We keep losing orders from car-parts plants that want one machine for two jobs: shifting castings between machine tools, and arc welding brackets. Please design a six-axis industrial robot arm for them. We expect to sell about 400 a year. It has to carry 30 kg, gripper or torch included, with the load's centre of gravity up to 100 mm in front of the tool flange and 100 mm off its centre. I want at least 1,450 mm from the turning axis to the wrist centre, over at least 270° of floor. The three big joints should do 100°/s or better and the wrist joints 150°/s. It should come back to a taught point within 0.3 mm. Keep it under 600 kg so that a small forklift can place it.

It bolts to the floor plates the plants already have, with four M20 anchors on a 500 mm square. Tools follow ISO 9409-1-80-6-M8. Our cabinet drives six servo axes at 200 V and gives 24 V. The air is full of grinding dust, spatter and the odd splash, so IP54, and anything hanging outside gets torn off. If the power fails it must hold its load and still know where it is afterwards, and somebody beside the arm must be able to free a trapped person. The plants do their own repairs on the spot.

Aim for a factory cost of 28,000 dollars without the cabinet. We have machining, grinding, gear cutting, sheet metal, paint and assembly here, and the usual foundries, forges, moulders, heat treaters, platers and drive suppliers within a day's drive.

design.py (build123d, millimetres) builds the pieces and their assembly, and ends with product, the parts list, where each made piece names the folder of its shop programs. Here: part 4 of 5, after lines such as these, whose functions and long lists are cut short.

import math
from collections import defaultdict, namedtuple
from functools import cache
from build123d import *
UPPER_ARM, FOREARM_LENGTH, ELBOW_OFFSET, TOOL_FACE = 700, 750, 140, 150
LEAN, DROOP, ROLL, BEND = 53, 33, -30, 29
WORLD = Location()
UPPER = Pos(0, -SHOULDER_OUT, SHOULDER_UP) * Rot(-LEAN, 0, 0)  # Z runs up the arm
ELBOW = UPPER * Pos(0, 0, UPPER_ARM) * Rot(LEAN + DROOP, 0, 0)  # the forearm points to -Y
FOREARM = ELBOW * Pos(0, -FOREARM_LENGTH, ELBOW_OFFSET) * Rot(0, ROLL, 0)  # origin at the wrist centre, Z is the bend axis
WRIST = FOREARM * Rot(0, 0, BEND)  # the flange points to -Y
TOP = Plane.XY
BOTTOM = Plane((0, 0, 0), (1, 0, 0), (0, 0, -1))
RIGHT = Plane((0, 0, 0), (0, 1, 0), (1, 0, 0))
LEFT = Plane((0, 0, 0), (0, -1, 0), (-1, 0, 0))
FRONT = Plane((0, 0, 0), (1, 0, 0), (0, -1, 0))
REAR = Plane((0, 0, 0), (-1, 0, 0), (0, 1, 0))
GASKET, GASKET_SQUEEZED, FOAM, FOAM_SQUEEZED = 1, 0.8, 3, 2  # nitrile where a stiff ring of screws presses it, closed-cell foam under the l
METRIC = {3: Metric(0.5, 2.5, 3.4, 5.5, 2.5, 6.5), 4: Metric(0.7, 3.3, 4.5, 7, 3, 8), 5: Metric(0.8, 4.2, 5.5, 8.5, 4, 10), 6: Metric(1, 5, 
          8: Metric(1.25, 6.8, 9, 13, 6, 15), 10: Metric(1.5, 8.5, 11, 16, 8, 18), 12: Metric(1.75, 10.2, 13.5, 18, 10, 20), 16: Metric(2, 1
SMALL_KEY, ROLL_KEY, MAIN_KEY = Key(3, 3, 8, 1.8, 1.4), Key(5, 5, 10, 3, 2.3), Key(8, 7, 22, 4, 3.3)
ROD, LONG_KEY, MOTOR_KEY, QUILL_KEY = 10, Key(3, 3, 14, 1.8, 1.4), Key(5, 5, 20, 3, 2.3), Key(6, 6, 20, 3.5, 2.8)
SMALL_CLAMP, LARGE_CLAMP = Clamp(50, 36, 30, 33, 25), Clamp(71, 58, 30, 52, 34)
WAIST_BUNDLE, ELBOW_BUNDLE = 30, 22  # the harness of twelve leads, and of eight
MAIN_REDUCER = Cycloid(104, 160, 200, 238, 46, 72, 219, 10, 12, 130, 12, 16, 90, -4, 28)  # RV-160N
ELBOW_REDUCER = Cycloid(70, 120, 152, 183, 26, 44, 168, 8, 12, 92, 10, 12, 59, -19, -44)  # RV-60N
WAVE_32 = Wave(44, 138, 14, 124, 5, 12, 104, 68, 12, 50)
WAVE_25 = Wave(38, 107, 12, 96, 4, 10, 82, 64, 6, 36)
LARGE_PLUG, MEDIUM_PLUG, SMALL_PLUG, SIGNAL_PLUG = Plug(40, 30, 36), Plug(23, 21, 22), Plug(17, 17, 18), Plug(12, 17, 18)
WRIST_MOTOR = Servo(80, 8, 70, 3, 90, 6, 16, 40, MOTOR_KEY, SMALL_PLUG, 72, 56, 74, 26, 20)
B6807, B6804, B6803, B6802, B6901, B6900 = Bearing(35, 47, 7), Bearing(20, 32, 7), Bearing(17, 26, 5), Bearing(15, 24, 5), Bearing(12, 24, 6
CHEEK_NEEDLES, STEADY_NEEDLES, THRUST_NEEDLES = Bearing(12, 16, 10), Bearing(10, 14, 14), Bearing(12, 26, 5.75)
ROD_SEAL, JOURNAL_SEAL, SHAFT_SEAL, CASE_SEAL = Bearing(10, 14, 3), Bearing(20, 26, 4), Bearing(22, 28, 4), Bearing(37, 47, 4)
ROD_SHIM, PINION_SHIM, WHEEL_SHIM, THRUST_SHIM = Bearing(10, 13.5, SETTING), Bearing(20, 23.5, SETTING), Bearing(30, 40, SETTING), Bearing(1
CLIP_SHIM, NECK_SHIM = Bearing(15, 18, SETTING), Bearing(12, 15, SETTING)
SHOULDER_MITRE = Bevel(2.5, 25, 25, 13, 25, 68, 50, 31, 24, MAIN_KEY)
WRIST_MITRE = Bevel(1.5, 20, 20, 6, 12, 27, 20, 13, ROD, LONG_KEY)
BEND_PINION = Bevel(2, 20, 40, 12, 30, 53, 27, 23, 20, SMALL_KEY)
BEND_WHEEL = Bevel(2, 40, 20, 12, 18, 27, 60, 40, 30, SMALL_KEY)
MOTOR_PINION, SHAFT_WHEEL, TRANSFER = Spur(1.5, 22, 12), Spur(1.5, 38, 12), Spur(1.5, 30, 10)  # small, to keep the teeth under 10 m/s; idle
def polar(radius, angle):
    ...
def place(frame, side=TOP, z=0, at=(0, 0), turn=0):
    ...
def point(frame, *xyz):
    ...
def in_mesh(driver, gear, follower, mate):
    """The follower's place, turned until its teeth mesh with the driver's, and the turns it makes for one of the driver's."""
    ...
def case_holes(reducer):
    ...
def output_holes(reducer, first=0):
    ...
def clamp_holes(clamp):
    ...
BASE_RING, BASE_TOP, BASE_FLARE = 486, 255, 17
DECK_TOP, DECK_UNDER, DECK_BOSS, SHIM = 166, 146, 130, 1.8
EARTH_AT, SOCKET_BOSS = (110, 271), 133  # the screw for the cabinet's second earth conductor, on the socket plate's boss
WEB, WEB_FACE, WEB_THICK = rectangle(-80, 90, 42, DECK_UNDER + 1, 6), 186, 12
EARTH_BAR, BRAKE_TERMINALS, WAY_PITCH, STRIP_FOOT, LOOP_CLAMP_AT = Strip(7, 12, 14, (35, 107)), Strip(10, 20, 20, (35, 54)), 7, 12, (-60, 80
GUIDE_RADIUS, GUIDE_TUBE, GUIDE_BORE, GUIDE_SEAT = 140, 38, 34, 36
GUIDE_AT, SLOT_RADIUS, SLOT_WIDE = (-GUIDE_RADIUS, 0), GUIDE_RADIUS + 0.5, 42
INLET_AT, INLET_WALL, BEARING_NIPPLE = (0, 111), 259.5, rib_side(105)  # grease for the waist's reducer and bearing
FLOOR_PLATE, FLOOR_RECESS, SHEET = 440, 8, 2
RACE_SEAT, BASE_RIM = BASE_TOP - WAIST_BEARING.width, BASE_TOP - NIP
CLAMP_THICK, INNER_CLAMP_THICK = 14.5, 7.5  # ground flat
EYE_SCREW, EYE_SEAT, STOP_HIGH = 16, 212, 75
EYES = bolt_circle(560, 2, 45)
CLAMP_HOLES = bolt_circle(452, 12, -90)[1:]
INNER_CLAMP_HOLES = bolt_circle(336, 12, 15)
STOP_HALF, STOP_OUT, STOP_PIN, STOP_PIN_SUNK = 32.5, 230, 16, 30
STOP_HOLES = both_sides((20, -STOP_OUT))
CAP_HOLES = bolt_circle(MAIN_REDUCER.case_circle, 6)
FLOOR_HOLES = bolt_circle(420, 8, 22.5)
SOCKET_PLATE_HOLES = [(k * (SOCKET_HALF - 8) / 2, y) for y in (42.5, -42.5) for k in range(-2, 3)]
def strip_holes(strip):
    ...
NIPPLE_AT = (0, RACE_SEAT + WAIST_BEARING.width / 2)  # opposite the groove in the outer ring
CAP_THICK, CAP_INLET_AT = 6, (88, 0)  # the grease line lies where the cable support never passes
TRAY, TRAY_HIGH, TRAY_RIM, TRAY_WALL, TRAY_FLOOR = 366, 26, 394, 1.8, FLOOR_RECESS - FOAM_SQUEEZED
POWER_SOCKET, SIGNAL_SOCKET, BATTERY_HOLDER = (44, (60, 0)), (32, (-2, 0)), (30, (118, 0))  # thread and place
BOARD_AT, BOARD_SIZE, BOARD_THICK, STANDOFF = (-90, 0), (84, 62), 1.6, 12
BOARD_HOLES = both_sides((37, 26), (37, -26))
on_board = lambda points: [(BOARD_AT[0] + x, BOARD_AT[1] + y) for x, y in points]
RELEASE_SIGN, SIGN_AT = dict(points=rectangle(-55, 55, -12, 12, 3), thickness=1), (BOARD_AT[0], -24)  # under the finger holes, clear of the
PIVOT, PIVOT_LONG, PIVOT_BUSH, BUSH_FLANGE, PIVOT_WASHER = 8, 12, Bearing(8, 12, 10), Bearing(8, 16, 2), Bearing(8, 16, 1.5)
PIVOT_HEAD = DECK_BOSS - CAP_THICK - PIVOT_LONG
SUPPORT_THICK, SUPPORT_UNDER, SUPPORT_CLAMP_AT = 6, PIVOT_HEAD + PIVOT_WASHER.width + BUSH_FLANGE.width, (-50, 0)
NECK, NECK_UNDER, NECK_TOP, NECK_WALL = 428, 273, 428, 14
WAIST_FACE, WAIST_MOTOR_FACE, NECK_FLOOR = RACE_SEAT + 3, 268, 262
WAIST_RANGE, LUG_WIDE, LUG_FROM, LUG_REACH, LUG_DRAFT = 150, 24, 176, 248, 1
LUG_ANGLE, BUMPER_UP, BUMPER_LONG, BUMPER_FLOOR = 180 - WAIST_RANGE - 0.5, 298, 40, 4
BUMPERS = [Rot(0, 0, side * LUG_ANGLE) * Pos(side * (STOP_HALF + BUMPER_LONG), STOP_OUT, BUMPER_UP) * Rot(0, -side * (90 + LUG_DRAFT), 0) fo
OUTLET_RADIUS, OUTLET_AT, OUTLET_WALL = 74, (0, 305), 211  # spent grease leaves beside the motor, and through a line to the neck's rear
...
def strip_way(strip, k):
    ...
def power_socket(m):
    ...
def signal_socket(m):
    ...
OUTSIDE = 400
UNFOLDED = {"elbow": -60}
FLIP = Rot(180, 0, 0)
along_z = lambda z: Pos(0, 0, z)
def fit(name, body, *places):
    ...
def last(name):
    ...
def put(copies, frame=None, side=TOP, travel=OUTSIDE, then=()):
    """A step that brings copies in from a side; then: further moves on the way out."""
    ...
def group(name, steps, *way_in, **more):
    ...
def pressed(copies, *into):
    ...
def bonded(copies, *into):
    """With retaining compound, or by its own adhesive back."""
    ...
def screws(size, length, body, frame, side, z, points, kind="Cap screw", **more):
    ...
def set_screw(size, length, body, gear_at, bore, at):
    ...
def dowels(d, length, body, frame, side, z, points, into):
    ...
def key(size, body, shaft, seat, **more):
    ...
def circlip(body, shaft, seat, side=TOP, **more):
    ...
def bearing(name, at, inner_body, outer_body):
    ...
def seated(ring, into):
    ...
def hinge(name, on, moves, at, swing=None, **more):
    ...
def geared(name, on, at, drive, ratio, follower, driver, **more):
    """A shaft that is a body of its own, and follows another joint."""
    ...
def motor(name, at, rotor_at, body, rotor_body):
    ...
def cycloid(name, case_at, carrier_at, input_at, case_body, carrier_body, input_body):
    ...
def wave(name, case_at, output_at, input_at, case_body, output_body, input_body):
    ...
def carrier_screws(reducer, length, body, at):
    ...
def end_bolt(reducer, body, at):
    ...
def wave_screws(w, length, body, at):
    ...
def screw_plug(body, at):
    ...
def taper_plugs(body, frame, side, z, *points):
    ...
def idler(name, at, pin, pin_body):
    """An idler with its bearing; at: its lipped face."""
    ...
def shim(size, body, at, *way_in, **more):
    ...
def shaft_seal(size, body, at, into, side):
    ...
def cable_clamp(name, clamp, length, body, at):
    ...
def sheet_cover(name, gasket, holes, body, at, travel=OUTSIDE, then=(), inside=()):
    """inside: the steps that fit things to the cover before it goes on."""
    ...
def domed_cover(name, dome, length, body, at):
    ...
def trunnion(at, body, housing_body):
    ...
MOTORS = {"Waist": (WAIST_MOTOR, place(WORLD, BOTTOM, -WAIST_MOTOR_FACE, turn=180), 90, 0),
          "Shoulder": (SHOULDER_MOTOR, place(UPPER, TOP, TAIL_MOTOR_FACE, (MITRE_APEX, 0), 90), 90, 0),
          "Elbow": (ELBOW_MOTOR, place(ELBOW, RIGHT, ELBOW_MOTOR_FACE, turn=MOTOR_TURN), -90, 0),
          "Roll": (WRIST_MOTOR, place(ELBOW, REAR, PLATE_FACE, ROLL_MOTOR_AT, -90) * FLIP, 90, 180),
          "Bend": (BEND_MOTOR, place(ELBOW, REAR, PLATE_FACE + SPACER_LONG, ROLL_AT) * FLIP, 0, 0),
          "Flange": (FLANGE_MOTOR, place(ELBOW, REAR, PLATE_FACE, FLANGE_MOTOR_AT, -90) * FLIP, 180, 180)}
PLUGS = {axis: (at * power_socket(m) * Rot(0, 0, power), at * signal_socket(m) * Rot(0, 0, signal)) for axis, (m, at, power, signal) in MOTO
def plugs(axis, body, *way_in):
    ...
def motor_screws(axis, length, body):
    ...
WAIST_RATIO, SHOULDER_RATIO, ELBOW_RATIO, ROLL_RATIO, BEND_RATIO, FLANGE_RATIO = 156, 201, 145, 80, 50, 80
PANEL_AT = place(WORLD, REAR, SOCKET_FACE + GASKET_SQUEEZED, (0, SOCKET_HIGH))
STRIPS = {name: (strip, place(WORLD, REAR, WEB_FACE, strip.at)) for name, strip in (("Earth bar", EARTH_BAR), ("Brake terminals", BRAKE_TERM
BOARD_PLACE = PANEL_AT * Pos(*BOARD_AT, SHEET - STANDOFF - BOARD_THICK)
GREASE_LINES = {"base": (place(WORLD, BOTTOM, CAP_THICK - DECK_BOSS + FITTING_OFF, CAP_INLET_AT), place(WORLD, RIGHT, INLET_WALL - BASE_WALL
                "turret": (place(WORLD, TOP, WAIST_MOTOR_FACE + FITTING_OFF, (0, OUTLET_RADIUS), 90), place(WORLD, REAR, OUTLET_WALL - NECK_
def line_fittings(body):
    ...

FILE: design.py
def fit_waist():
    reducer_at, race = place(WORLD, BOTTOM, -WAIST_FACE), along_z(RACE_SEAT)
    lug = Pos(*EARTH_AT, SOCKET_BOSS)
    steps = [put(fit("Base", "base", WORLD)), put(fit("Earth lug", "base", lug), lug), screws(6, 10, "base", lug, TOP, LUG_THICK, [(0, 0)]),
             *(step for name, (strip, at) in STRIPS.items() for step in (put(fit(name, "base", at), at), screws(5, 12, "base", at, TOP, SHEET, strip_holes(strip), "Button screw"))),
             put(fit("Waist shim", "base", along_z(DECK_TOP - SHIM)), WORLD), put(cycloid("Main reducer", reducer_at, reducer_at, reducer_at, "base", "turret", "waist rotor"), WORLD),
             screws(10, 50, "base", WORLD, TOP, WAIST_FACE - MAIN_REDUCER.flange_from, case_holes(MAIN_REDUCER))]
    hinge("waist", "base", "turret", race, [-WAIST_RANGE, WAIST_RANGE])
    geared("waist rotor", "turret", reducer_at, "waist", 1 - WAIST_RATIO, last("Main reducer input gear"), last("Main reducer carrier"), unit=True)
    clamp_top = BASE_TOP + CLAMP_THICK
    steps += group("turntable", [put(bearing("Waist bearing", race, "turret", "base")), put(fit("Outer clamp ring", "base", along_z(BASE_TOP)), WORLD), put(fit("Turntable", "turret", WORLD), WORLD),
                                 put(fit("Inner clamp ring", "turret", along_z(RACE_SEAT - INNER_CLAMP_THICK)), WORLD, BOTTOM),
                                 screws(6, 20, "turret", WORLD, BOTTOM, INNER_CLAMP_THICK - RACE_SEAT, INNER_CLAMP_HOLES),
                                 put(bonded(fit("Guide tube", "turret", Pos(*GUIDE_AT)), "Turntable-1"), WORLD, BOTTOM),
                                 *(put(pressed(fit("Tube grommet", "turret", at), "Guide tube-1"), at) for at in (Pos(*GUIDE_AT, NECK_FLOOR), Pos(*GUIDE_AT, GUIDE.start) * FLIP)),
                                 *line_fittings("turret"), taper_plugs("turret", WORLD, REAR, OUTLET_WALL, OUTLET_AT),
                                 *(step for at in BUMPERS for step in (put(fit("Stop buffer", "turret", at), at), screws(6, 16, "turret", at, TOP, BUMPER_FLOOR, [(0, 0)])))], WORLD)
    steps += [screws(8, 25, "base", WORLD, TOP, clamp_top - 8.5, CLAMP_HOLES), carrier_screws(MAIN_REDUCER, 110, "turret", reducer_at),
              put(pressed(fit("Stop dowel", "base", Pos(0, -STOP_OUT, BASE_TOP - STOP_PIN_SUNK)), "Base-1"), WORLD), put(fit("Stop block", "base", along_z(clamp_top)), WORLD),
              screws(12, 100, "base", WORLD, TOP, clamp_top + STOP_HIGH - 13, STOP_HOLES), put(fit("Grease nipple", "base", place(WORLD, BEARING_NIPPLE, BASE_RING / 2, NIPPLE_AT)), WORLD, BEARING_NIPPLE),
              put(fit("Eye bolt", "base", *(place(WORLD, TOP, EYE_SEAT, at, -45) for at in EYES)), WORLD)]
    steps += group("waist motor", [put(motor("Waist motor", MOTORS["Waist"][1], place(WORLD, BOTTOM, -WAIST_MOTOR_FACE), "turret", "waist rotor")), *plugs("Waist", "turret")], WORLD)
    cap, support = place(WORLD, BOTTOM, -DECK_BOSS), fit("Cable support", "cable support", along_z(SUPPORT_UNDER))
    bush = pressed(fit("Pivot bush", "cable support", along_z(SUPPORT_UNDER - BUSH_FLANGE.width)), *support)
    geared("cable support", "base", along_z(SUPPORT_UNDER), "waist", 1, "Cable support-1", "Guide tube-1")
    steps += [motor_screws("Waist", 30, "turret"), end_bolt(MAIN_REDUCER, "waist rotor", reducer_at),
              put(fit("Grease cap", "base", cap), cap), screws(5, 16, "base", cap, TOP, CAP_THICK, CAP_HOLES, "Countersunk screw"),
              *line_fittings("base"), taper_plugs("base", WORLD, RIGHT, INLET_WALL, INLET_AT),
              *group("cable support", [put(support), put(bush, cap)], cap), put(fit("Pivot washer", "base", along_z(PIVOT_HEAD)), cap),
              put(fit("Pivot screw", "base", cap * along_z(CAP_THICK + PIVOT_LONG)), cap), circlip("turret", Pos(*GUIDE_AT), GUIDE_CLIP, BOTTOM)]
    return steps


def fit_turret():
    blanks = [place(WORLD, LEFT, SLOT_HALF, at) * FLIP for at in TURRET_TOOLING]
    return [dowels(10, 24, "turret", WORLD, TOP, NECK_TOP - 14, TURRET_DOWELS, "Turntable-1"), put(fit("Turret", "turret", WORLD), WORLD),
            screws(12, 60, "turret", WORLD, TOP, SLOT_FLOOR, TURRET_HOLES, "Countersunk screw", travel=700),
            put(pressed(fit("Blanking plug", "turret", *blanks), "Turret-1"), WORLD, RIGHT, 30, [(FRONT, OUTSIDE)])]


def fit_shoulder():
    axis, body = place(UPPER, RIGHT), "upper arm"
    mitre_at = axis * along_z(MITRE_APEX)
    motor_mitre, ratio = in_mesh(mitre_at, SHOULDER_MITRE, place(UPPER, BOTTOM, 0, (MITRE_APEX, 0)), SHOULDER_MITRE)
    arm = [put(fit("Upper arm", body, UPPER))]
    shaft, (inner, outer) = fit("Shoulder shaft", "shoulder shaft", axis), bearing("Input bearing", axis * along_z(INPUT_RACE), "shoulder shaft", body)
    carrier = fit("Bearing carrier", body, axis)
    seated(inner, *shaft), bonded([outer], *carrier)
    drive = [put(carrier), put([inner, outer], axis, BOTTOM), put(shaft, axis), *(key(MAIN_KEY, "shoulder shaft", axis, seat) for seat in INPUT_KEYS),
             put(fit("Shoulder mitre gear", "shoulder shaft", mitre_at), axis, BOTTOM), set_screw(6, 12, "shoulder shaft", mitre_at, SHOULDER_MITRE.bore, MITRE_SET_SCREW)]
    arm += group("shoulder motor", [put(motor("Shoulder motor", MOTORS["Shoulder"][1], motor_mitre * along_z(-TAIL_MOTOR_FACE) * FLIP, body, "shoulder rotor")), *plugs("Shoulder", body),
                                    put(fit("Mitre spacer", "shoulder rotor", motor_mitre), UPPER), put(fit("Shoulder mitre gear", "shoulder rotor", motor_mitre), UPPER),
                                    set_screw(6, 12, "shoulder rotor", motor_mitre, SHOULDER_MITRE.bore, MITRE_SET_SCREW)], UPPER, BOTTOM)
    arm += [motor_screws("Shoulder", 30, body), put(fit("Buffer", body, place(UPPER, FRONT, BUFFER_SEAT, BUFFER_AT)), UPPER, FRONT), screw_plug(body, place(UPPER, FRONT, ARM_PLUG_SEAT, ARM_PLUG_AT)),
            taper_plugs(body, UPPER, FRONT, ARM_PORT_FACE, ARM_PORT_AT), taper_plugs(body, UPPER, FRONT, -ARM_FRONT, VENT_AT)]
    case_at, carrier_at = place(WORLD, RIGHT, SHOULDER_FACE, SHOULDER_AT), axis * along_z(SHOULDER_FACE)
    steps = [*group("upper arm", arm, WORLD, travel=600), *group("shoulder input", drive, axis), screws(4, 16, body, axis, TOP, SHOULDER_FACE - 0.5, CARRIER_HOLES, "Countersunk screw"),
             put(cycloid("Shoulder reducer", case_at, carrier_at, carrier_at, "turret", body, "shoulder shaft"), axis),
             screws(10, 50, "turret", case_at, TOP, MAIN_REDUCER.flange_to, case_holes(MAIN_REDUCER)), carrier_screws(MAIN_REDUCER, 110, body, carrier_at),
             end_bolt(MAIN_REDUCER, "shoulder shaft", carrier_at), *trunnion(place(UPPER, LEFT, TRUNNION_FACE), body, "turret")]
    hinge("shoulder", "turret", body, axis, [LEAN - 80, LEAN + 120])
    geared("shoulder shaft", body, axis, "shoulder", SHOULDER_RATIO - 1, "Shoulder reducer input gear-1", "Shoulder reducer carrier-1", unit=True)
    geared("shoulder rotor", body, motor_mitre, "shoulder shaft", ratio, "Shoulder mitre gear-2", "Shoulder mitre gear-1")
    return steps


def fit_elbow():
    """The forearm and wrist are built onto the elbow housing on a bench, and go into the fork as one. The motor is changed on the robot, with the forearm slung:
    its end bolt and input gear come out under the prong's cover; then, with its four screws out, it draws back 6 mm and comes out through the window under the barrel."""
    axis, body = place(ELBOW, RIGHT), "elbow housing"
    hub = axis * Rot(0, 0, HUB_TURN)
    hinge("elbow", "upper arm", body, axis, [-300, 0])
    housing = [put(fit("Elbow housing", body, ELBOW))]
    housing += group("elbow motor", [put(fit("Elbow hub", body, hub)), put(motor("Elbow motor", MOTORS["Elbow"][1], hub * along_z(ELBOW_MOTOR_FACE), body, "elbow rotor"), axis, BOTTOM),
                                     motor_screws("Elbow", 30, body)], axis)
    housing += [screws(6, 16, body, hub, TOP, HUB_RIM - 6.5, HUB_HOLES), screws(6, 6, body, ELBOW, ELBOW_OUTLET, ELBOW_BARREL / 2, [ELBOW_OUTLET_AT], "Set screw", travel=60),
                taper_plugs(body, ELBOW, LEFT, ROLL_PORT_FACE, *ROLL_PORTS), taper_plugs(body, ELBOW, TOP, CROWN_FACE, CROWN_PORT_AT)]
    housing += plugs("Elbow", body, ELBOW, -BELLY, 30, [(REAR, OUTSIDE)])
    housing += [*fit_roll(), *fit_wrist_drive(), *fit_roll_tube(), *fit_forearm(), *fit_outer_wrist(), *fit_inner_wrist(),
                *sheet_cover("Side hatch", "Side hatch gasket", SIDE_HATCH_HOLES, body, place(ELBOW, SIDE_HATCHES[1], SIDE_HATCH_SEAT))]
    case_at, carrier_at = place(UPPER, RIGHT, ELBOW_FACE, ELBOW_AT), hub * along_z(ELBOW_FACE)
    steps = [*group("elbow", housing, ELBOW, travel=600), put(cycloid("Elbow reducer", case_at, carrier_at, carrier_at, "upper arm", body, "elbow rotor"), axis),
             screws(8, 35, "upper arm", case_at, TOP, ELBOW_REDUCER.flange_to, case_holes(ELBOW_REDUCER)), carrier_screws(ELBOW_REDUCER, 75, body, carrier_at),
             end_bolt(ELBOW_REDUCER, "elbow rotor", carrier_at), *trunnion(place(ELBOW, LEFT, ELBOW_TRUNNION_FACE), body, "upper arm")]
    geared("elbow rotor", body, axis, "elbow", ELBOW_RATIO, "Elbow reducer input gear-1", "Elbow reducer carrier-1", unit=True)
    return steps


# The wrist's shafts as they stand, each turned into mesh with the one before; z runs along each.
ROLL_AXIS = place(ELBOW, REAR, 0, ROLL_AT)
FORE_AXIS = place(FOREARM, REAR, turn=90)
NESTED = FORE_AXIS * along_z(FOREARM_LENGTH)
(ROLL_IDLER, WHEEL_TO_IDLER), (FLANGE_IDLER, _) = (in_mesh(NESTED, SHAFT_WHEEL, place(ELBOW, REAR, 0, at), TRANSFER) for at in REAR_IDLERS)
(ROLL_PINION, IDLER_TO_PINION), (FLANGE_PINION, _) = (in_mesh(gear, TRANSFER, place(ELBOW, REAR, 0, at), MOTOR_PINION) for gear, at in ((ROLL_IDLER, ROLL_MOTOR_AT), (FLANGE_IDLER, FLANGE_MOTOR_AT)))
IDLER_AXIS, IDLER_STEP = in_mesh(FORE_AXIS, TRANSFER, place(FOREARM, REAR, 0, (0, IDLER_UP)), TRANSFER)
CHEEK_AXIS, CHEEK_STEP = in_mesh(IDLER_AXIS, TRANSFER, place(FOREARM, REAR, 0, (0, CHEEK_UP), 90), TRANSFER)
WHEEL_AXIS, WHEEL_STEP = in_mesh(CHEEK_AXIS, BEND_PINION, place(FOREARM, BOTTOM, -CHEEK_UP), BEND_WHEEL)
CROSS_TOP, CROSS_STEP = in_mesh(CHEEK_AXIS, WRIST_MITRE, place(FOREARM, TOP, CHEEK_UP), WRIST_MITRE)
CROSS_AXIS = CROSS_TOP * along_z(-CHEEK_UP)
SWIVEL_AXIS, SWIVEL_STEP = in_mesh(CROSS_AXIS, WRIST_MITRE, place(WRIST, FRONT), WRIST_MITRE)
NOSE_AXIS, TUBE_AXIS = place(ELBOW, FRONT, 0, ROLL_AT), place(FOREARM, FRONT, -FOREARM_LENGTH)
behind_mitre = along_z(WRIST_MITRE.back)


def fit_roll():
    body, seat = "elbow housing", along_z(ROLL_SEAT)
    inner, outer = bearing("Bearing 6807", NOSE_AXIS * along_z(STEADY_RACE), "roll shaft", body)
    bonded([outer], "Elbow housing-1")
    reducer = wave("Roll reducer", NOSE_AXIS * seat, TUBE_AXIS * seat, NESTED * FLIP * seat, body, "forearm", "roll shaft")
    hinge("roll", body, "forearm", ROLL_AXIS * along_z(-ROLL_RACE), [-190 - ROLL, 190 - ROLL], after=UNFOLDED)
    geared("roll shaft", body, ROLL_AXIS, "roll", -ROLL_RATIO, "Roll reducer wave generator-1", "Roll reducer output-1", unit=True)
    return [put([inner, outer], NOSE_AXIS), put(reducer, NOSE_AXIS, travel=900), wave_screws(WAVE_32, 20, body, NOSE_AXIS * seat)]


def rear_idler(name, axis, housing, side):
    """The flange's idler and its pin are the roll's, turned over."""
    at = axis if side is TOP else axis * along_z(GEAR_CASE_FLOOR + ELBOW_BACK) * FLIP
    pin = bonded(fit("Rear idler pin", "elbow housing", at), housing)
    return group(f"{name} and pin", [put(pin), *idler(name, at * along_z(REAR_IDLER_FROM), *pin, "elbow housing")], axis, side)


def fit_wrist_drive():
    body, rear = "elbow housing", place(ELBOW, REAR)
    plate_at = rear * along_z(ELBOW_BACK)
    plate = fit("Motor plate", body, plate_at)
    drive = [put(plate), dowels(6, 20, body, rear, TOP, ELBOW_BACK - 8, PLATE_DOWELS, *plate), dowels(5, 20, body, rear, TOP, ELBOW_BACK - 9, GEAR_CASE_DOWELS, *plate),
             put(pressed(fit("Plate grommet", body, plate_at * Pos(*HARNESS_AT, PLATE_THICK)), *plate), rear), taper_plugs(body, plate_at, TOP, PLATE_THICK, *GEAR_PORTS)]
    tube, (inner, outer) = fit("Flange shaft", "flange shaft", NESTED), bearing("Bearing 6804", NESTED * along_z(FLANGE_RACE), "flange shaft", body)
    seated(inner, *tube)
    drive += [put([inner, outer], rear),
              *group("flange shaft", [put(tube), put(pressed(fit("Steady bearing", "flange shaft", NESTED * along_z(STEADY_AT)), *tube), NESTED, BOTTOM),
                                      key(SMALL_KEY, "flange shaft", NESTED, FLANGE_WHEEL_KEY), put(pressed(fit("Flange wheel", "flange shaft", NESTED * along_z(FLANGE_PLANE)), *tube), NESTED)], rear, BOTTOM),
              *rear_idler("flange motor idler", FLANGE_IDLER, *plate, BOTTOM)]
    case, shaft = fit("Gear case", body, rear), fit("Roll shaft", "roll shaft", NESTED)
    inner, outer = bearing("Bearing 6807", ROLL_AXIS * along_z(ROLL_SHAFT_RACE), "roll shaft", body)
    seated(inner, *shaft)
    drive += [*group("gear case", [put(case), put([inner, outer], rear), circlip(body, ROLL_AXIS, ROLL_CLIP),
                                   shaft_seal(CASE_SEAL, body, ROLL_AXIS * along_z(CASE_SEAL_SEAT) * FLIP, *case, TOP), put(shaft, rear, BOTTOM), key(LONG_KEY, "roll shaft", NESTED, GENERATOR_KEY),
                                   key(ROLL_KEY, "roll shaft", NESTED, ROLL_WHEEL_KEY, travel=10, then=[(TOP, 100)]),
                                   put(pressed(fit("Roll wheel", "roll shaft", NESTED * along_z(ROLL_PLANE + SHAFT_WHEEL.width) * FLIP), *shaft), rear),
                                   shaft_seal(SHAFT_SEAL, "roll shaft", NESTED * along_z(ROLL_SHAFT_END) * FLIP, *shaft, BOTTOM),
                                   *rear_idler("roll idler", ROLL_IDLER, *case, TOP), put(bonded(fit("Shaft guard", body, ROLL_AXIS), *case), rear, BOTTOM)], rear, BOTTOM, travel=900),
              screws(5, 50, body, rear, BOTTOM, -GEAR_CASE_FRONT - 5.5, flipped(GEAR_CASE_HOLES), travel=900)]
    steps = [*group("wrist drive", drive, rear, travel=1000), screws(6, 25, body, plate_at, TOP, PLATE_THICK, PLATE_HOLES)]
    for axis, name, shaft, pinion_at in (("Roll", "Wrist motor", ROLL_PINION, along_z(ROLL_PLANE)), ("Flange", "Flange motor", FLANGE_PINION, along_z(ROLL_PLANE + PINION_LONG) * FLIP)):
        rotor = f"{axis.lower()} rotor"
        steps += [*group(f"{axis.lower()} motor", [put(motor(name, MOTORS[axis][1], shaft * along_z(PLATE_FACE) * FLIP, body, rotor)), *plugs(axis, body), put(fit("Motor pinion", rotor, shaft * pinion_at), rear, BOTTOM),
                                                   set_screw(4, 5, rotor, shaft * pinion_at, WRIST_MOTOR.shaft, PINION_SET_SCREW)], rear), motor_screws(axis, 20, body)]
    geared("roll idler", body, ROLL_IDLER, "roll shaft", WHEEL_TO_IDLER, "Idler-2", "Roll wheel-1")
    geared("roll rotor", body, ROLL_PINION, "roll idler", IDLER_TO_PINION, "Motor pinion-1", "Idler-2")
    rod, coupling, spacer_at = fit("Bend shaft", "bend shaft", NESTED), NESTED * along_z(COUPLING_FROM), ROLL_AXIS * along_z(PLATE_FACE)
    spacer = fit("Motor spacer", body, spacer_at)
    bend = [put(motor("Bend motor", MOTORS["Bend"][1], NESTED * along_z(PLATE_FACE + SPACER_LONG) * FLIP, body, "bend shaft")), *plugs("Bend", body)]
    return steps + [*group("motor spacer", [put(spacer), shaft_seal(JOURNAL_SEAL, body, spacer_at * along_z(SPACER_SEAL), *spacer, BOTTOM)], rear),
                    *group("bend shaft", [put(rod), key(LONG_KEY, "bend shaft", NESTED, BEND_SHAFT_KEYS[1]), put(pressed(fit("Coupling", "bend shaft", coupling), *rod), rear)], rear, travel=1100),
                    *group("bend motor", bend, rear), motor_screws("Bend", 70, body),
                    screws(5, 5, "bend shaft", coupling, COUPLING_SIDE, COUPLING_D / 2, [COUPLING_SCREW], "Set screw", travel=150), taper_plugs(body, spacer_at, RIGHT, SPACER_FACE, SPACER_PORT)]


def fit_roll_tube():
    """The collar is screwed down last, when the tube has centred its bearing."""
    body, over_shafts = "elbow housing", dict(travel=600)
    collar, tube = fit("Roll collar", body, NOSE_AXIS), fit("Roll tube", "forearm", TUBE_AXIS)
    inner, outer = bearing("Ring bearing", NOSE_AXIS * along_z(ROLL_RACE), "forearm", body)
    middle = bearing("Bearing 6804", TUBE_AXIS * along_z(MIDDLE_RACE), "flange shaft", "forearm")
    seated(outer, *collar), seated(middle[1], *tube)
    return [circlip("roll shaft", NESTED, *ROLL_SHAFT.clips, BOTTOM, **over_shafts),
            *group("roll collar", [put(collar), put([inner, outer], NOSE_AXIS), put(pressed(fit("Lip seal", body, NOSE_AXIS * along_z(COLLAR_FACE - SEAL_WIDE)), *collar), NOSE_AXIS)], NOSE_AXIS, **over_shafts),
            *group("roll tube", [put(tube), shaft_seal(JOURNAL_SEAL, "forearm", TUBE_AXIS * along_z(ROLL_TUBE.start), *tube, BOTTOM), put(middle, NOSE_AXIS)], NOSE_AXIS, **over_shafts),
            screws(6, 25, "forearm", TUBE_AXIS, TOP, ROLL_FACE + ROLL_WEB, output_holes(WAVE_32)), screws(6, 35, body, NOSE_AXIS, TOP, COLLAR_FACE - 6.5, NOSE_HOLES),
            key(LONG_KEY, "flange shaft", NESTED, SLEEVE_KEY, travel=8, then=[(BOTTOM, OUTSIDE)])]


def fit_forearm():
    """The forearm brings the flange's front shaft with it, in a bonded bearing that stays put when the arm is warm. Nothing is pressed onto the long shafts once they are in the arm."""
    body, joint = "forearm", place(FOREARM, FRONT)
    forearm, tube = fit("Forearm", body, FOREARM), fit("Front flange shaft", "flange shaft", NESTED)
    races = [bearing("Bearing 6804", FORE_AXIS * along_z(CASE_JOINT), "flange shaft", body), bearing("Bearing 6803", CHEEK_AXIS * along_z(CASE_JOINT), "cheek shaft", body)]
    (_, placing), (_, cheek) = races
    bonded([placing], *forearm), seated(cheek, *forearm)
    shaft = [put(tube), shaft_seal(ROD_SEAL, "flange shaft", NESTED * along_z(FRONT_END), *tube, BOTTOM), key(LONG_KEY, "flange shaft", NESTED, FRONT_SLEEVE_KEY),
             put(bonded(fit("Shaft sleeve", "flange shaft", NESTED * along_z(SLEEVE_FROM)), *tube), NESTED)]
    bench = [put(forearm), shaft_seal(SHAFT_SEAL, body, FORE_AXIS * along_z(FOREARM_SEAL), *forearm, BOTTOM), *(put(race, joint) for race in races),
             dowels(5, 16, body, FOREARM, FRONT, -CASE_JOINT - 9, CASE_DOWELS, *forearm), *group("front flange shaft", shaft, NESTED), key(SMALL_KEY, "flange shaft", NESTED, FRONT_GEAR_KEY),
             put(bonded(fit("Wide-bore gear", "flange shaft", FORE_AXIS * along_z(SWIVEL_PLANE)), *tube), joint), circlip("flange shaft", NESTED, *FRONT_SHAFT.clips, BOTTOM)]
    return [*group("forearm", bench, joint),
            *(screws(8, 50, body, FOREARM, FRONT, -back(ROOT_TO), holes, travel=60, then=[(side, 200)]) for holes, side in ((ROOT_HOLES[:4], TOP), (ROOT_HOLES[4:], BOTTOM))),
            circlip("bend shaft", NESTED, *BEND_SHAFT.clips, BOTTOM), key(LONG_KEY, "bend shaft", NESTED, BEND_SHAFT_KEYS[0]),
            put(bonded(fit("Narrow-bore gear", "bend shaft", NESTED * along_z(ROD_GEAR) * FLIP), "Bend shaft-1"), joint)]

def fit_outer_wrist():
    """The bevel gears that go on inside the drum are tried dry on their shims, until backlash and contact are right, and then bonded."""
    body, front_row = "forearm", along_z(BEND_PLANE + TRANSFER.width) * FLIP
    case, sleeve, shaft, pin = fit("Outer wrist", body, FOREARM), fit("Bend sleeve", "bend sleeve", CHEEK_AXIS), fit("Cheek shaft", "cheek shaft", CHEEK_AXIS), fit("Idler pin", body, IDLER_AXIS)
    cheek = [put(sleeve), put(pressed(fit("Cheek bearing", "bend sleeve", CHEEK_AXIS * along_z(BEND_SLEEVE.start)), *sleeve), CHEEK_AXIS, BOTTOM)]
    for y, side in ((CHEEK_RACE, BOTTOM), (CASE_FLOOR - B6804.width, TOP)):
        inner, outer = bearing("Bearing 6804", CHEEK_AXIS * along_z(y), "bend sleeve", body)
        seated(inner, *sleeve), bonded([outer], *case)
        cheek += [put([inner, outer], CHEEK_AXIS, side)]
    cheek += [key(SMALL_KEY, "bend sleeve", CHEEK_AXIS, BEND_SLEEVE_KEYS[1]), put(pressed(fit("Wide-bore gear", "bend sleeve", CHEEK_AXIS * front_row), *sleeve), CHEEK_AXIS)]
    idlers = [put(bonded(pin, *case)), *idler("bend idler", IDLER_AXIS * along_z(BEND_PLANE), *pin, body), *idler("flange idler", IDLER_AXIS * along_z(SWIVEL_PLANE + TRANSFER.width) * FLIP, *pin, body)]
    inner, outer = bearing("Bearing 6803", FORE_AXIS * along_z(CASE_FLOOR - B6803.width), "bend shaft", body)
    seated(outer, *case)
    from_drum = lambda far: dict(frame=FOREARM, side=FRONT, travel=far, then=[(TOP, 100)])
    thrust = CHEEK_AXIS * along_z(SWIVEL_PLANE - THRUST_SHIM.width)
    wrist = [put(case), taper_plugs(body, FOREARM, LEFT, CASE_HALF, *CASE_PORTS), put([inner, outer], FORE_AXIS), *group("bend sleeve", cheek, FORE_AXIS),
             shim(PINION_SHIM, "bend sleeve", CHEEK_AXIS * along_z(BEND_PINION.back), **from_drum(45)), key(SMALL_KEY, "bend sleeve", CHEEK_AXIS, BEND_SLEEVE_KEYS[0]),
             put(bonded(fit("Bend pinion", "bend sleeve", CHEEK_AXIS), *sleeve), **from_drum(45)), *group("idlers", idlers, FORE_AXIS),
             *group("cheek shaft", [put(shaft), put(fit("Thrust bearing", "cheek shaft", thrust * along_z(-THRUST_NEEDLES.width)), CHEEK_AXIS), shim(THRUST_SHIM, "cheek shaft", thrust, CHEEK_AXIS),
                                    key(LONG_KEY, "cheek shaft", CHEEK_AXIS, CHEEK_SHAFT_KEYS[1]), put(pressed(fit("Narrow-bore gear", "cheek shaft", CHEEK_AXIS * along_z(SWIVEL_PLANE)), *shaft), CHEEK_AXIS)], FORE_AXIS),
             shim(ROD_SHIM, "cheek shaft", CHEEK_AXIS * behind_mitre, **from_drum(25)), key(LONG_KEY, "cheek shaft", CHEEK_AXIS, CHEEK_SHAFT_KEYS[0]),
             put(bonded(fit("Wrist mitre gear", "cheek shaft", CHEEK_AXIS), *shaft), **from_drum(25))]
    seat = place(FOREARM, BOTTOM, -BEND_SEAT)
    generator = WHEEL_AXIS * along_z(WHEEL_SEAT)
    reducer = wave("Bend reducer", seat, place(WRIST, BOTTOM, -BEND_SEAT), generator, body, "inner wrist", "bend wheel")
    hinge("bend", body, "inner wrist", FOREARM * along_z(BEND_SEAT), [-120 - BEND, 120 - BEND], after=UNFOLDED)
    geared("bend wheel", body, WHEEL_AXIS, "bend", BEND_RATIO, "Bend reducer wave generator-1", "Bend reducer output-1", unit=True)
    geared("bend sleeve", body, CHEEK_AXIS, "bend wheel", 1 / WHEEL_STEP, "Bend pinion-1", "Bend wheel-1")
    geared("bend idler", body, IDLER_AXIS, "bend sleeve", 1 / CHEEK_STEP, "Idler-3", "Wide-bore gear-2")
    geared("bend shaft", body, FORE_AXIS, "bend idler", 1 / IDLER_STEP, "Narrow-bore gear-1", "Idler-3")
    races = [bearing(name, FOREARM * along_z(z), "cross shaft", "bend wheel") for name, z in zip(("Bearing 6803", "Bearing 6802"), WHEEL_RACES)]
    pressed([outer for _, outer in races], reducer[2])
    return [*group("outer wrist", wrist, FOREARM, FRONT), screws(6, 45, body, FOREARM, FRONT, -CASE_FRONT - 6, CASE_SCREWS),
            screws(6, 25, body, FOREARM, REAR, CHEEK_SCREW_SEAT, CHEEK_SCREWS, "Countersunk screw", travel=100),
            *group("bend reducer", [put(reducer), shim(WHEEL_SHIM, "bend wheel", WHEEL_AXIS * along_z(BEND_WHEEL.back), FOREARM), key(SMALL_KEY, "bend wheel", generator, WHEEL_KEY),
                                    put(pressed(fit("Bend wheel", "bend wheel", WHEEL_AXIS), reducer[2]), FOREARM), *(put(race, FOREARM, side) for race, side in zip(races, (BOTTOM, TOP)))], seat, travel=150), wave_screws(WAVE_32, 20, body, seat)]


def fit_inner_wrist():
    body, nose = "inner wrist", place(WRIST, FRONT)
    wrist, swivel, cross = fit("Inner wrist", body, WRIST), fit("Swivel shaft", "swivel shaft", SWIVEL_AXIS), fit("Cross shaft", "cross shaft", CROSS_AXIS)
    foot = bearing("Bearing 6900", WRIST * along_z(CROSS_FOOT - B6900.width), "cross shaft", body)
    head = bearing("Bearing 6900", FOREARM * along_z(DRUM_TOP + CROSS_RACE), "cross shaft", "forearm")
    neck = [bearing("Bearing 6901", nose * along_z(z), "swivel shaft", body) for z in SWIVEL_RACES]
    seated(foot[1], *wrist), seated(head[1], "Drum cover-1"), pressed([inner for inner, _ in neck], *swivel)
    seat, output = nose * along_z(SWIVEL_SEAT), nose * Pos(0, 0, SWIVEL_SEAT) * Rot(0, 0, 15)
    reducer = wave("Flange reducer", seat, output, SWIVEL_AXIS * along_z(SWIVEL_SEAT), body, "tool flange", "swivel shaft")
    bonded(reducer[2:], *swivel)
    parts = [put(wrist), put(foot, WRIST), taper_plugs(body, WRIST, BOTTOM, BARREL_PORT_FACE, BARREL_PORT), screws(6, 6, body, WRIST, LEFT, NECK_PORT_FACE, [NECK_PORT], "Set screw", travel=60),
             *group("swivel shaft", [put(swivel), shim(NECK_SHIM, "swivel shaft", SWIVEL_AXIS * along_z(SWIVEL_SHOULDER), nose),
                                     *(put(race, nose, side) for race, side in zip(neck, (BOTTOM, TOP))), shim(ROD_SHIM, "swivel shaft", SWIVEL_AXIS * behind_mitre, nose, BOTTOM),
                                     *(key(LONG_KEY, "swivel shaft", SWIVEL_AXIS, seat) for seat in SWIVEL_SHAFT_KEYS)], nose),
             circlip(body, nose, SWIVEL_CLIP), put(bonded(fit("Wrist mitre gear", "swivel shaft", SWIVEL_AXIS), *swivel), WRIST, REAR, 20, [(TOP, 100)]),
             put(reducer, nose), wave_screws(WAVE_25, 16, body, seat),
             circlip("swivel shaft", SWIVEL_AXIS, *SWIVEL_SHAFT.clips), put(fit("Tool flange", "tool flange", nose), nose), screws(6, 20, "tool flange", nose, TOP, TOOL_FACE - 8, TOOL_SCREWS),
             taper_plugs("tool flange", nose, TOP, TOOL_FACE - 6, (0, 0)),
             *group("cross shaft", [put(cross), shim(ROD_SHIM, "cross shaft", CROSS_AXIS * behind_mitre, WRIST, BOTTOM), key(LONG_KEY, "cross shaft", CROSS_AXIS, CROSS_SHAFT_KEYS[0]),
                                    put(pressed(fit("Wrist mitre gear", "cross shaft", CROSS_AXIS), *cross), WRIST, BOTTOM), circlip("cross shaft", CROSS_AXIS, CROSS_SHAFT.clips[0], BOTTOM),
                                    shim(ROD_SHIM, "cross shaft", CROSS_AXIS * along_z(CROSS_FOOT), WRIST, BOTTOM)], WRIST)]
    cover = FOREARM * along_z(DRUM_TOP)
    steps = [*group("inner wrist", parts, WRIST, BOTTOM, travel=160), screws(6, 65, body, WRIST, BOTTOM, -INNER_SCREW_SEAT, INNER_SCREWS, travel=100),
             shim(CLIP_SHIM, "cross shaft", CROSS_AXIS * along_z(WHEEL_TOP), WRIST), circlip("cross shaft", CROSS_AXIS, CROSS_SHAFT.clips[1]), shim(ROD_SHIM, "cross shaft", CROSS_TOP * along_z(MITRE_END), WRIST),
             key(LONG_KEY, "cross shaft", CROSS_AXIS, CROSS_SHAFT_KEYS[1], travel=2.5, then=[(TOP, 100)]),
             put(bonded(fit("Wrist mitre gear", "cross shaft", CROSS_TOP), *cross), WRIST), shim(ROD_SHIM, "cross shaft", CROSS_TOP * behind_mitre, WRIST),
             *group("drum cover", [put(fit("Drum cover", "forearm", cover)), put(head, cover, BOTTOM)], cover),
             screws(5, 16, "forearm", cover, TOP, DRUM_COVER_BOSS - 5, DRUM_COVER_HOLES), screw_plug("forearm", cover * Pos(*DRUM_PLUG_AT, DRUM_COVER_HIGH - 3))]
    hinge("flange", body, "tool flange", seat, [-270, 270])
    # The flange's train crosses the bend and roll axes, so from the cheek shaft back it also turns with the bend, and at the motor with the roll too;
    # the controller adds these turns. Each couple names one driving joint only
    geared("swivel shaft", body, SWIVEL_AXIS, "flange", -FLANGE_RATIO, "Flange reducer wave generator-1", "Flange reducer output-1", unit=True)
    geared("cross shaft", body, CROSS_AXIS, "swivel shaft", 1 / SWIVEL_STEP, "Wrist mitre gear-3", "Wrist mitre gear-2")
    geared("cheek shaft", "forearm", CHEEK_AXIS, "cross shaft", 1 / CROSS_STEP, "Wrist mitre gear-1", "Wrist mitre gear-4")
    geared("flange idler", "forearm", IDLER_AXIS, "cheek shaft", 1 / CHEEK_STEP, "Idler-4", "Narrow-bore gear-2")
    geared("flange shaft", "forearm", FORE_AXIS, "flange idler", 1 / IDLER_STEP, "Wide-bore gear-1", "Idler-4")
    geared("flange motor idler", "elbow housing", FLANGE_IDLER, "flange shaft", WHEEL_TO_IDLER, "Idler-1", "Flange wheel-1")
    geared("flange rotor", "elbow housing", FLANGE_PINION, "flange motor idler", IDLER_TO_PINION, "Motor pinion-2", "Idler-1")
    return steps


def fit_covers():
    """The leads are drawn in before these are closed."""
    rear, channel, clamp = place(ELBOW, REAR), place(UPPER, LEFT, LEFT_RIM), place(UPPER, LEFT, CLAMP_PAD, (0, CLAMP_UP))
    side, floor = place(ELBOW, LEFT, SIDE_HATCH_SEAT), place(WORLD, BOTTOM, -FLOOR_RECESS)
    on_hatch = side * Pos(*HATCH_CLAMP_AT, FOAM_SQUEEZED)
    hatch_clamp = [put(fit("Hatch clamp", "elbow housing", on_hatch * FLIP), side, BOTTOM), screws(6, 12, "elbow housing", on_hatch, TOP, SHEET, clamp_holes(LARGE_CLAMP), "Button screw")]
    tray = put(bonded(fit("Cable tray", "base", along_z(TRAY_FLOOR)), "Floor plate-1"), WORLD)
    steps = [*cable_clamp("Loop clamp", LARGE_CLAMP, 45, "base", place(WORLD, REAR, WEB_FACE, LOOP_CLAMP_AT, 90)),
             *cable_clamp("Loop clamp", LARGE_CLAMP, 40, "cable support", place(WORLD, BOTTOM, -SUPPORT_UNDER, SUPPORT_CLAMP_AT, 90)),
             *sheet_cover("Hatch", "Hatch gasket", HATCH_HOLES, "turret", along_z(SLOT_FLOOR), 20, [(REAR, OUTSIDE)]),
             put(fit("Tail gasket", "upper arm", UPPER * along_z(TAIL_SEAM - FOAM)), UPPER, BOTTOM, 280), put(fit("Tail cover", "upper arm", UPPER), UPPER, BOTTOM, 280),
             *(screws(6, 16, "upper arm", UPPER, side, cuts[0].top, TAIL_SCREWS, "Countersunk screw", travel=60) for side, cuts in TAIL_COVER_JIG),
             put(fit("Rear gasket", "elbow housing", rear * along_z(ELBOW_BACK)), rear), put(fit("Rear cover", "elbow housing", rear), rear),
             *(screws(5, 16, "elbow housing", rear, side, cuts[0].top, cuts[0].points, "Countersunk screw") for side, cuts in REAR_COVER_JIG),
             *sheet_cover("Clamp hatch", "Side hatch gasket", SIDE_HATCH_HOLES, "elbow housing", side, inside=hatch_clamp),
             *sheet_cover("Motor hatch", "Motor hatch gasket", BELLY_HOLES, "elbow housing", place(ELBOW, BELLY, BELLY_SEAT)),
             *cable_clamp("Harness clamp", SMALL_CLAMP, 35, "upper arm", clamp),
             put(fit("Channel gasket", "upper arm", channel), channel), put(fit("Channel cover", "upper arm", channel * along_z(FOAM_SQUEEZED)), channel),
             screws(5, 30, "upper arm", channel, TOP, FOAM_SQUEEZED + CHANNEL_COVER_SEAT, LEFT_COVER_HOLES),
             *domed_cover("Prong", PRONG_COVER, 16, "upper arm", place(UPPER, RIGHT, RIGHT_RIM, ELBOW_AT)),
             *domed_cover("Shoulder", SHOULDER_COVER, 20, "turret", place(WORLD, RIGHT, DRUM_FACE, SHOULDER_AT)),
             *domed_cover("Shoulder", SHOULDER_COVER, 20, "turret", place(WORLD, LEFT, DRUM_FACE, SHOULDER_AT_LEFT))]
    plate = fit("Socket plate", "base", PANEL_AT)
    panel = [put(plate), put(pressed(fit("Standoff", "base", *(PANEL_AT * Pos(*at, SHEET) * FLIP for at in on_board(BOARD_HOLES))), *plate), PANEL_AT),
             put(bonded(fit("Button membrane", "base", PANEL_AT * Pos(*BOARD_AT, -GASKET)), *plate), PANEL_AT, BOTTOM),
             put(bonded(fit("Release sign", "base", PANEL_AT * Pos(*SIGN_AT, SHEET)), *plate), PANEL_AT),
             put(fit("Brake board", "base", BOARD_PLACE), PANEL_AT, BOTTOM), screws(3, 6, "base", BOARD_PLACE, BOTTOM, 0, BOARD_HOLES, "Button screw")]
    for name, (thread, at) in (("Power socket", POWER_SOCKET), ("Signal socket", SIGNAL_SOCKET), ("Battery holder", BATTERY_HOLDER)):
        panel += [put(fit(name, "base", PANEL_AT * Pos(*at, SHEET)), PANEL_AT), put(fit(f"Panel nut M{thread}", "base", PANEL_AT * Pos(*at, -NUT_THICK)), PANEL_AT, BOTTOM)]
    return steps + [put(fit("Socket gasket", "base", PANEL_AT * along_z(-GASKET_SQUEEZED)), PANEL_AT), *group("socket plate", panel, PANEL_AT),
                    screws(5, 12, "base", PANEL_AT, TOP, SHEET, SOCKET_PLATE_HOLES, "Button screw"),
                    *sheet_cover("Floor plate", "Floor gasket", FLOOR_HOLES, "base", floor, inside=[tray])]


ORDER = [*fit_waist(), *fit_turret(), *fit_shoulder(), *fit_elbow(), *fit_covers()]

# ================================================================ harness
# The leads are sleeved loose cores, made and tested on the bench with their motor plugs. They are drawn in from the motors, contacts first, through split grommets;
# the phases' and encoders' contacts click into the sockets, and the earth and brake cores go to the bar and the terminals.
# Waist: 1.13 m of round bundle lies as a spiral of 1.5 turns between a clamp on the base's web and one on the cable support. It winds and unwinds like a clock spring, on radii of 54 or more.
# Elbow: 0.87 m of round bundle runs free from the clamp in the left prong, through the trunnion's liner and round a loop in the housing, to the clamp on the hatch.
# It rolls in its bends as a flexible shaft does, and is laid untwisted at mid-range, so it twists 172 degrees a metre at most. The loop may lean on the roll shaft's guard.
# Shoulder: 100 degrees each way, over the 1.1 m from the guide tube to the prong's clamp. That twist, and the bundles' braided sleeves, are left out
BEND_RADIUS = 3.3  # cable diameters
Lead = namedtuple("Lead", "d slot arm_slot", defaults=(None,))  # its place in the bundle of twelve, and in the bundle of eight
round_eight = lambda k: polar(7.5, 45 + 360 * k / 7)
LEADS = {"Waist": (Lead(9, polar(5.3, 330)), Lead(5, polar(12.5, 2))), "Shoulder": (Lead(9, polar(5.3, 90)), Lead(5, polar(12.5, 58))),
         "Elbow": (Lead(9, polar(5.3, 210), (0, 0)), Lead(5, polar(12.5, 178), round_eight(3))), "Roll": (Lead(6, polar(9, 30), round_eight(0)), Lead(5, polar(12.5, 122), round_eight(1))),
         "Bend": (Lead(6, polar(9, 150), round_eight(2)), Lead(5, polar(12.5, 242), round_eight(4))), "Flange": (Lead(6, polar(9, 270), round_eight(5)), Lead(5, polar(12.5, 298), round_eight(6)))}
CHEEK_RUN, TRUNK_RUN, KNUCKLE_RUN, WINDOW_UP = -160, -70, -150, (STEP + CROTCH) / 2 + 2
PRONG_RUN, HOUSING_RUN = -CLAMP_PAD - SMALL_CLAMP.high / 2, LARGE_CLAMP.high / 2 - SIDE_HATCH_SEAT - FOAM_SQUEEZED
LOW_RUN, HIGH_RUN, WEB_RUN = TRAY_FLOOR + TRAY_WALL + WAIST_BUNDLE / 2 + 0.5, SUPPORT_UNDER - LARGE_CLAMP.high / 2, WEB_FACE + LARGE_CLAMP.high / 2
# The middle of each bundle: link, corner and radius.
WAIST_LOOP = [("turret", (*GUIDE_AT, NECK_FLOOR)), ("turret", (*GUIDE_AT, 72), 33), ("turret", (-72, 0, HIGH_RUN), 35), ("turret", (64, 0, HIGH_RUN), 80), ("base", (64, 158, LOW_RUN), 80),
              ("base", (-132, 158, LOW_RUN), 100), ("base", (-132, -85, LOW_RUN), 130), ("base", (165, -85, LOW_RUN), 150), ("base", (165, WEB_RUN, LOOP_CLAMP_AT[1]), 88),
              ("base", (-LOOP_CLAMP_AT[0] - LARGE_CLAMP.long / 2, WEB_RUN, LOOP_CLAMP_AT[1]))]
ELBOW_LOOP = [*(("upper arm", point(UPPER, x, 0, z), radius) for x, z, radius in ((TRUNK_RUN, 170, 0), (TRUNK_RUN, WINDOW_UP, 34), (PRONG_RUN, WINDOW_UP, 34), (PRONG_RUN, 400, 200),
                                                                                 (KNUCKLE_RUN, 520, 200), (KNUCKLE_RUN, UPPER_ARM, 36))),
              *(("elbow housing", point(ELBOW, HOUSING_RUN, y, z), radius) for y, z, radius in ((0, 0, 36), (-186, 92, 50), (-186, 216, 50), (-HATCH_CLAMP_AT[0], 216, 42)))]
under_clamp = lambda z, radius=0: ("elbow housing", point(ELBOW, HOUSING_RUN, -HATCH_CLAMP_AT[0], z), radius)
TO_REAR = [under_clamp(112, 40), *(("elbow housing", point(ELBOW, x, y, z), 28) for x, y, z in ((HOUSING_RUN, 44, 62), (-HARNESS_AT[0], 44, HARNESS_AT[1]), (-HARNESS_AT[0], PLATE_FACE + 14, HARNESS_AT[1])))]
# From where each lead leaves the bundle to its plug, in its link's frame.
BRANCHES = {"Waist": ([(-135, -2, 284), (-93, 0, 312)], [(-128, 0, 300), (-52, 75, 400), (-52, 75, 442)]),
            "Shoulder": ([(-72, 130, 0), (-60, 130, -110), (-6, 93, -165)], [(-74, 110, 10), (-75, 110, -130), (-75, 52, -310)]),
            "Elbow": ([(-42, 42, 73)], [(-42, -22, 65)]),
            "Roll": ([(-41, 156, 5)], [(-78, 165, 2), (-78, 235, 15)]),
            "Bend": ([(-70, 160, -6), (-80, 235, -2), (-80, 235, 78), (-55, 235, 108)], [(-58, 280, -8), (-45, 285, 100)]),
            "Flange": ([(-25, 156, -9), (5, 171, 5)], [(-62, 205, -10), (-5, 221, 15)])}


def legs(corners):
    spots = [Vector(corner[1]) for corner in corners]
    return spots, [(b - a).normalized() for a, b in zip(spots, spots[1:])]


def cable(d, finish, corners):
    """Straight runs between the corners, each (body, place), with a bend at every one. A bundle's corner has a radius too, and its bend starts on the link before."""
    spots, ways = legs(corners)
    through = [[corners[0][0], tuple(spots[0]), tuple(ways[0])]]
    for (before, *_), (body, _, *radius), spot, into, out in zip(corners, corners[1:], spots[1:], ways, ways[1:]):
        run = max(max(radius, default=BEND_RADIUS * d) * math.tan(math.radians(into.get_angle(out)) / 2), 4)
        through += [[before if radius else body, tuple(spot - into * run), tuple(into)], [body, tuple(spot + out * run), tuple(out)]]
    return {"d": d, "finish": finish, "through": through + [[corners[-1][0], tuple(spots[-1]), tuple(ways[-1])]]}


def in_bundle(middle, offset):
    """One lead's corners in a bundle; its offset from the middle is carried round each bend."""
    (spots, ways), offset = legs(middle), Vector(offset)
    corners = [(middle[0][0], spots[0] + offset)]
    for (body, _, radius), spot, into, out in zip(middle[1:], spots[1:], ways, ways[1:]):
        mitre = offset - into * (offset.dot(out) / (1 + into.dot(out)))
        corners.append((body, spot + mitre, radius - offset.dot((out - into * into.dot(out)).normalized())))
        offset = mitre - out * mitre.dot(out)
    return corners + [(middle[-1][0], spots[-1] + offset)]


def socket_pin(socket, at, inward=0):
    return "base", point(PANEL_AT, socket[1][0] + at[0], at[1], SHEET - PANEL_SOCKET.inside - inward)


def terminal(name, k, out=0):
    strip, at = STRIPS[name]
    return "base", point(at, *strip_way(strip, k), strip.high - WAY_DEEP + out)


def waist_loop(lead):
    """From the fixed clamp to the foot of the guide tube."""
    return in_bundle(WAIST_LOOP, (*lead.slot, 0))[:0:-1]


def motor_cable(axis, signal):
    """From a socket on the base, round the waist's loop and through both trunnions, as far as its motor."""
    rank, lead = list(LEADS).index(axis), LEADS[axis][signal]
    (a, b), loop = lead.slot, waist_loop(lead)
    side = (loop[0][1] - Vector(WAIST_LOOP[-1][1])).normalized()
    socket, spread, inward = (SIGNAL_SOCKET, 7, 20) if signal else (POWER_SOCKET, 11, 38)
    pin = (-side.Y * spread, side.Z * spread)
    corners = [socket_pin(socket, pin), socket_pin(socket, pin, inward), *loop]
    body, frame = "turret", WORLD
    if rank > 0:
        body, frame, (_, y, z) = "upper arm", UPPER, point(UPPER, 0, b, a)
        corners += [("turret", (a - GUIDE_RADIUS, b, 330)), ("turret", (CHEEK_RUN + a, y, 680)), ("turret", (CHEEK_RUN + a, y, z)), (body, point(UPPER, TRUNK_RUN - a * (rank > 1), b, a))]
    if rank > 1:
        offset = Vector(point(UPPER, -lead.arm_slot[0], lead.arm_slot[1], 0)) - UPPER.position
        corners += [(body, point(UPPER, TRUNK_RUN - a, b, 90)), *in_bundle(ELBOW_LOOP + (TO_REAR if rank > 2 else [under_clamp(110)]), offset)]
        body, frame = "elbow housing", ELBOW
    corners += [(body, point(frame, *at)) for at in BRANCHES[axis][signal]]
    plug = SIGNAL_PLUG if signal else MOTORS[axis][0].plug
    return cable(lead.d, "grey rubber" if signal else "black rubber", corners + [(body, point(PLUGS[axis][signal], plug.outlet, 0, plug.axis))])


def tails(axis):
    """The earth core and the brake pair, which leave a power lead at the fixed clamp."""
    rank, start = list(LEADS).index(axis), waist_loop(LEADS[axis][0])[0]
    return [cable(3, finish, [start, terminal(name, rank, 16), terminal(name, rank)]) for name, finish in (("Earth bar", "green rubber"), ("Brake terminals", "blue rubber"))]


def grease_line(body):
    elbow, union = GREASE_LINES[body]
    corners = [point(elbow, FITTING_LONG + out, 0, FITTING_AXIS) for out in (0, 18)] + [point(union, 0, 0, FITTING_LONG + out) for out in (18, 0)]
    return cable(GREASE_LINE, "white plastic", [(body, at) for at in corners])


BOARD_PLUG, EARTH_PIN, BRAKE_PIN = (0, -21), (0, 19), (0, -18)


def panel_cables():
    battery = lambda inward: ("base", point(PANEL_AT, *BATTERY_HOLDER[1], SHEET - PANEL_BATTERY.inside - inward))
    board = lambda inward: ("base", point(BOARD_PLACE, *BOARD_PLUG, -inward))
    return [cable(5, "black rubber", [socket_pin(POWER_SOCKET, BRAKE_PIN), socket_pin(POWER_SOCKET, BRAKE_PIN, 16), terminal("Brake terminals", 9, 16), terminal("Brake terminals", 9)]),
            cable(5, "black rubber", [terminal("Brake terminals", 7), terminal("Brake terminals", 7, 36), ("base", (0, 250, 52)), board(20), board(0)]),
            cable(3, "green rubber", [socket_pin(POWER_SOCKET, EARTH_PIN), socket_pin(POWER_SOCKET, EARTH_PIN, 16), terminal("Earth bar", 6, 16), terminal("Earth bar", 6)]),
            cable(3, "red rubber", [battery(0), battery(18), ("base", (-90, 232, 112)), ("base", (-30, 246, 112)), socket_pin(SIGNAL_SOCKET, (0, 12), 12), socket_pin(SIGNAL_SOCKET, (0, 12))])]


# ================================================================ list of pieces
WHITE, BLACK, ZINC, BLACKENED = "#e4e4de paint", "#26272a paint", "zinc steel", "blackened steel"
DUCTILE, CAST_ALU, ALU, PETG = "ductile iron", "aluminium A356", "aluminium 6061-T6", "PETG"
MILD, C45, SHAFT_STEEL, GEAR_STEEL = "mild steel S235", "steel C45", "alloy steel 42CrMo4", "case-hardening steel 16MnCr5"


def made(material, finish, *names):
    return {name: {"folder": name.lower().replace(" ", "_").replace("-", "_"), "material": material, "finish": finish} for name in names}


def bought(name, finish, grams, *threads, **more):
    return {"bought": name, "finish": finish, "grams": grams, **({"threads": list(threads)} if threads else {}), **more}


def thread(male, d, start, end, at=WORLD, pitch=None):
    return {"male": male, "d": d, "pitch": pitch or METRIC[d].pitch, "from": point(at, 0, 0, start), "to": point(at, 0, 0, end)}


def servo_parts(name, m, watts, top_speed, brake, *grams):
    shaft = f"shaft {m.shaft} x {m.shaft_long}" if m.shaft_long > 0 else f"blind hollow shaft {m.shaft}"
    unit = f"AC servo motor 200 V {watts} W 3000 rpm ({top_speed} at most), flange {m.square}, {shaft}, with shaft seal, thermal protector, 24 V holding brake of {brake} N m and absolute encoder"
    end = [thread(False, END_BOLT, m.shaft_long, m.shaft_long - END_BOLT_GRIP - 3)] * (m.key != MOTOR_KEY)
    return {f"{name} stator": bought(unit, BLACK, grams[0], thread(True, m.plug.thread, SOCKET_LONG, 0, power_socket(m), 1)), f"{name} rotor": bought(unit, "steel", grams[1], *end),
            f"{name} brake": bought(unit, BLACK, grams[2]), f"{name} encoder": bought(unit, "#b5231c plastic", grams[3], thread(True, SIGNAL_PLUG.thread, SOCKET_LONG, 0, signal_socket(m), 1))}


def cycloid_parts(name, unit, *grams):
    return {f"{name} {part}": bought(unit, "steel", g) for part, g in zip(("case", "carrier", "input gear"), grams)}

def wave_parts(name, w, size, ratio, *grams):
    unit = f"strain wave reducer size {size}, {ratio}:1, hat type, with crossed roller bearing and seals, wave generator bored to order"
    holes = [thread(False, 6, w.length, w.length - WAVE_TAPPED, Pos(*at)) for at in output_holes(w)]
    return {f"{name} case": bought(unit, "steel", grams[0]), f"{name} output": bought(unit, "steel", grams[1], *holes), f"{name} wave generator": bought(unit, "steel", grams[2])}


def bearing_parts(name, unit, *grams):
    return {f"{name} {ring} ring": bought(unit, "steel", g) for ring, g in zip(("inner", "outer"), grams)}


def panel_parts(name, unit, fitting, size, grams):
    d = fitting[0]
    return {name: bought(unit, "#4a4f3c paint", grams, thread(True, d, 0, -size.inside, pitch=1.5)),
            f"Panel nut M{d}": bought(f"lock nut M{d}x1.5", "nickel", 18, thread(False, d, 0, NUT_THICK, pitch=1.5), material="brass")}


PIECES = {
    **made(DUCTILE, BLACK, "Base"),
    **made(DUCTILE, WHITE, "Turntable", "Turret", "Inner wrist"),
    **made(CAST_ALU, WHITE, "Shoulder cover", "Upper arm", "Tail cover", "Prong cover", "Channel cover", "Elbow housing", "Rear cover", "Forearm", "Outer wrist", "Drum cover"),
    **made(CAST_ALU, "aluminium", "Gear case"),
    **made(ALU, "aluminium", "Motor plate", "Motor spacer", "Bearing carrier", "Stop buffer", "Shaft guard"),
    **made(MILD, BLACK, "Outer clamp ring", "Stop block", "Socket plate", "Floor plate"),
    **made(MILD, WHITE, "Hatch", "Side hatch", "Clamp hatch", "Motor hatch"),
    **made(MILD, "steel", "Waist shim"),
    **made(MILD, ZINC, "Inner clamp ring", "Grease cap", "Cable support", "Guide tube"),
    **made(C45, BLACKENED, "Trunnion", "Elbow hub", "Tool flange"),
    **made(C45, WHITE, "Roll collar", "Roll tube"),
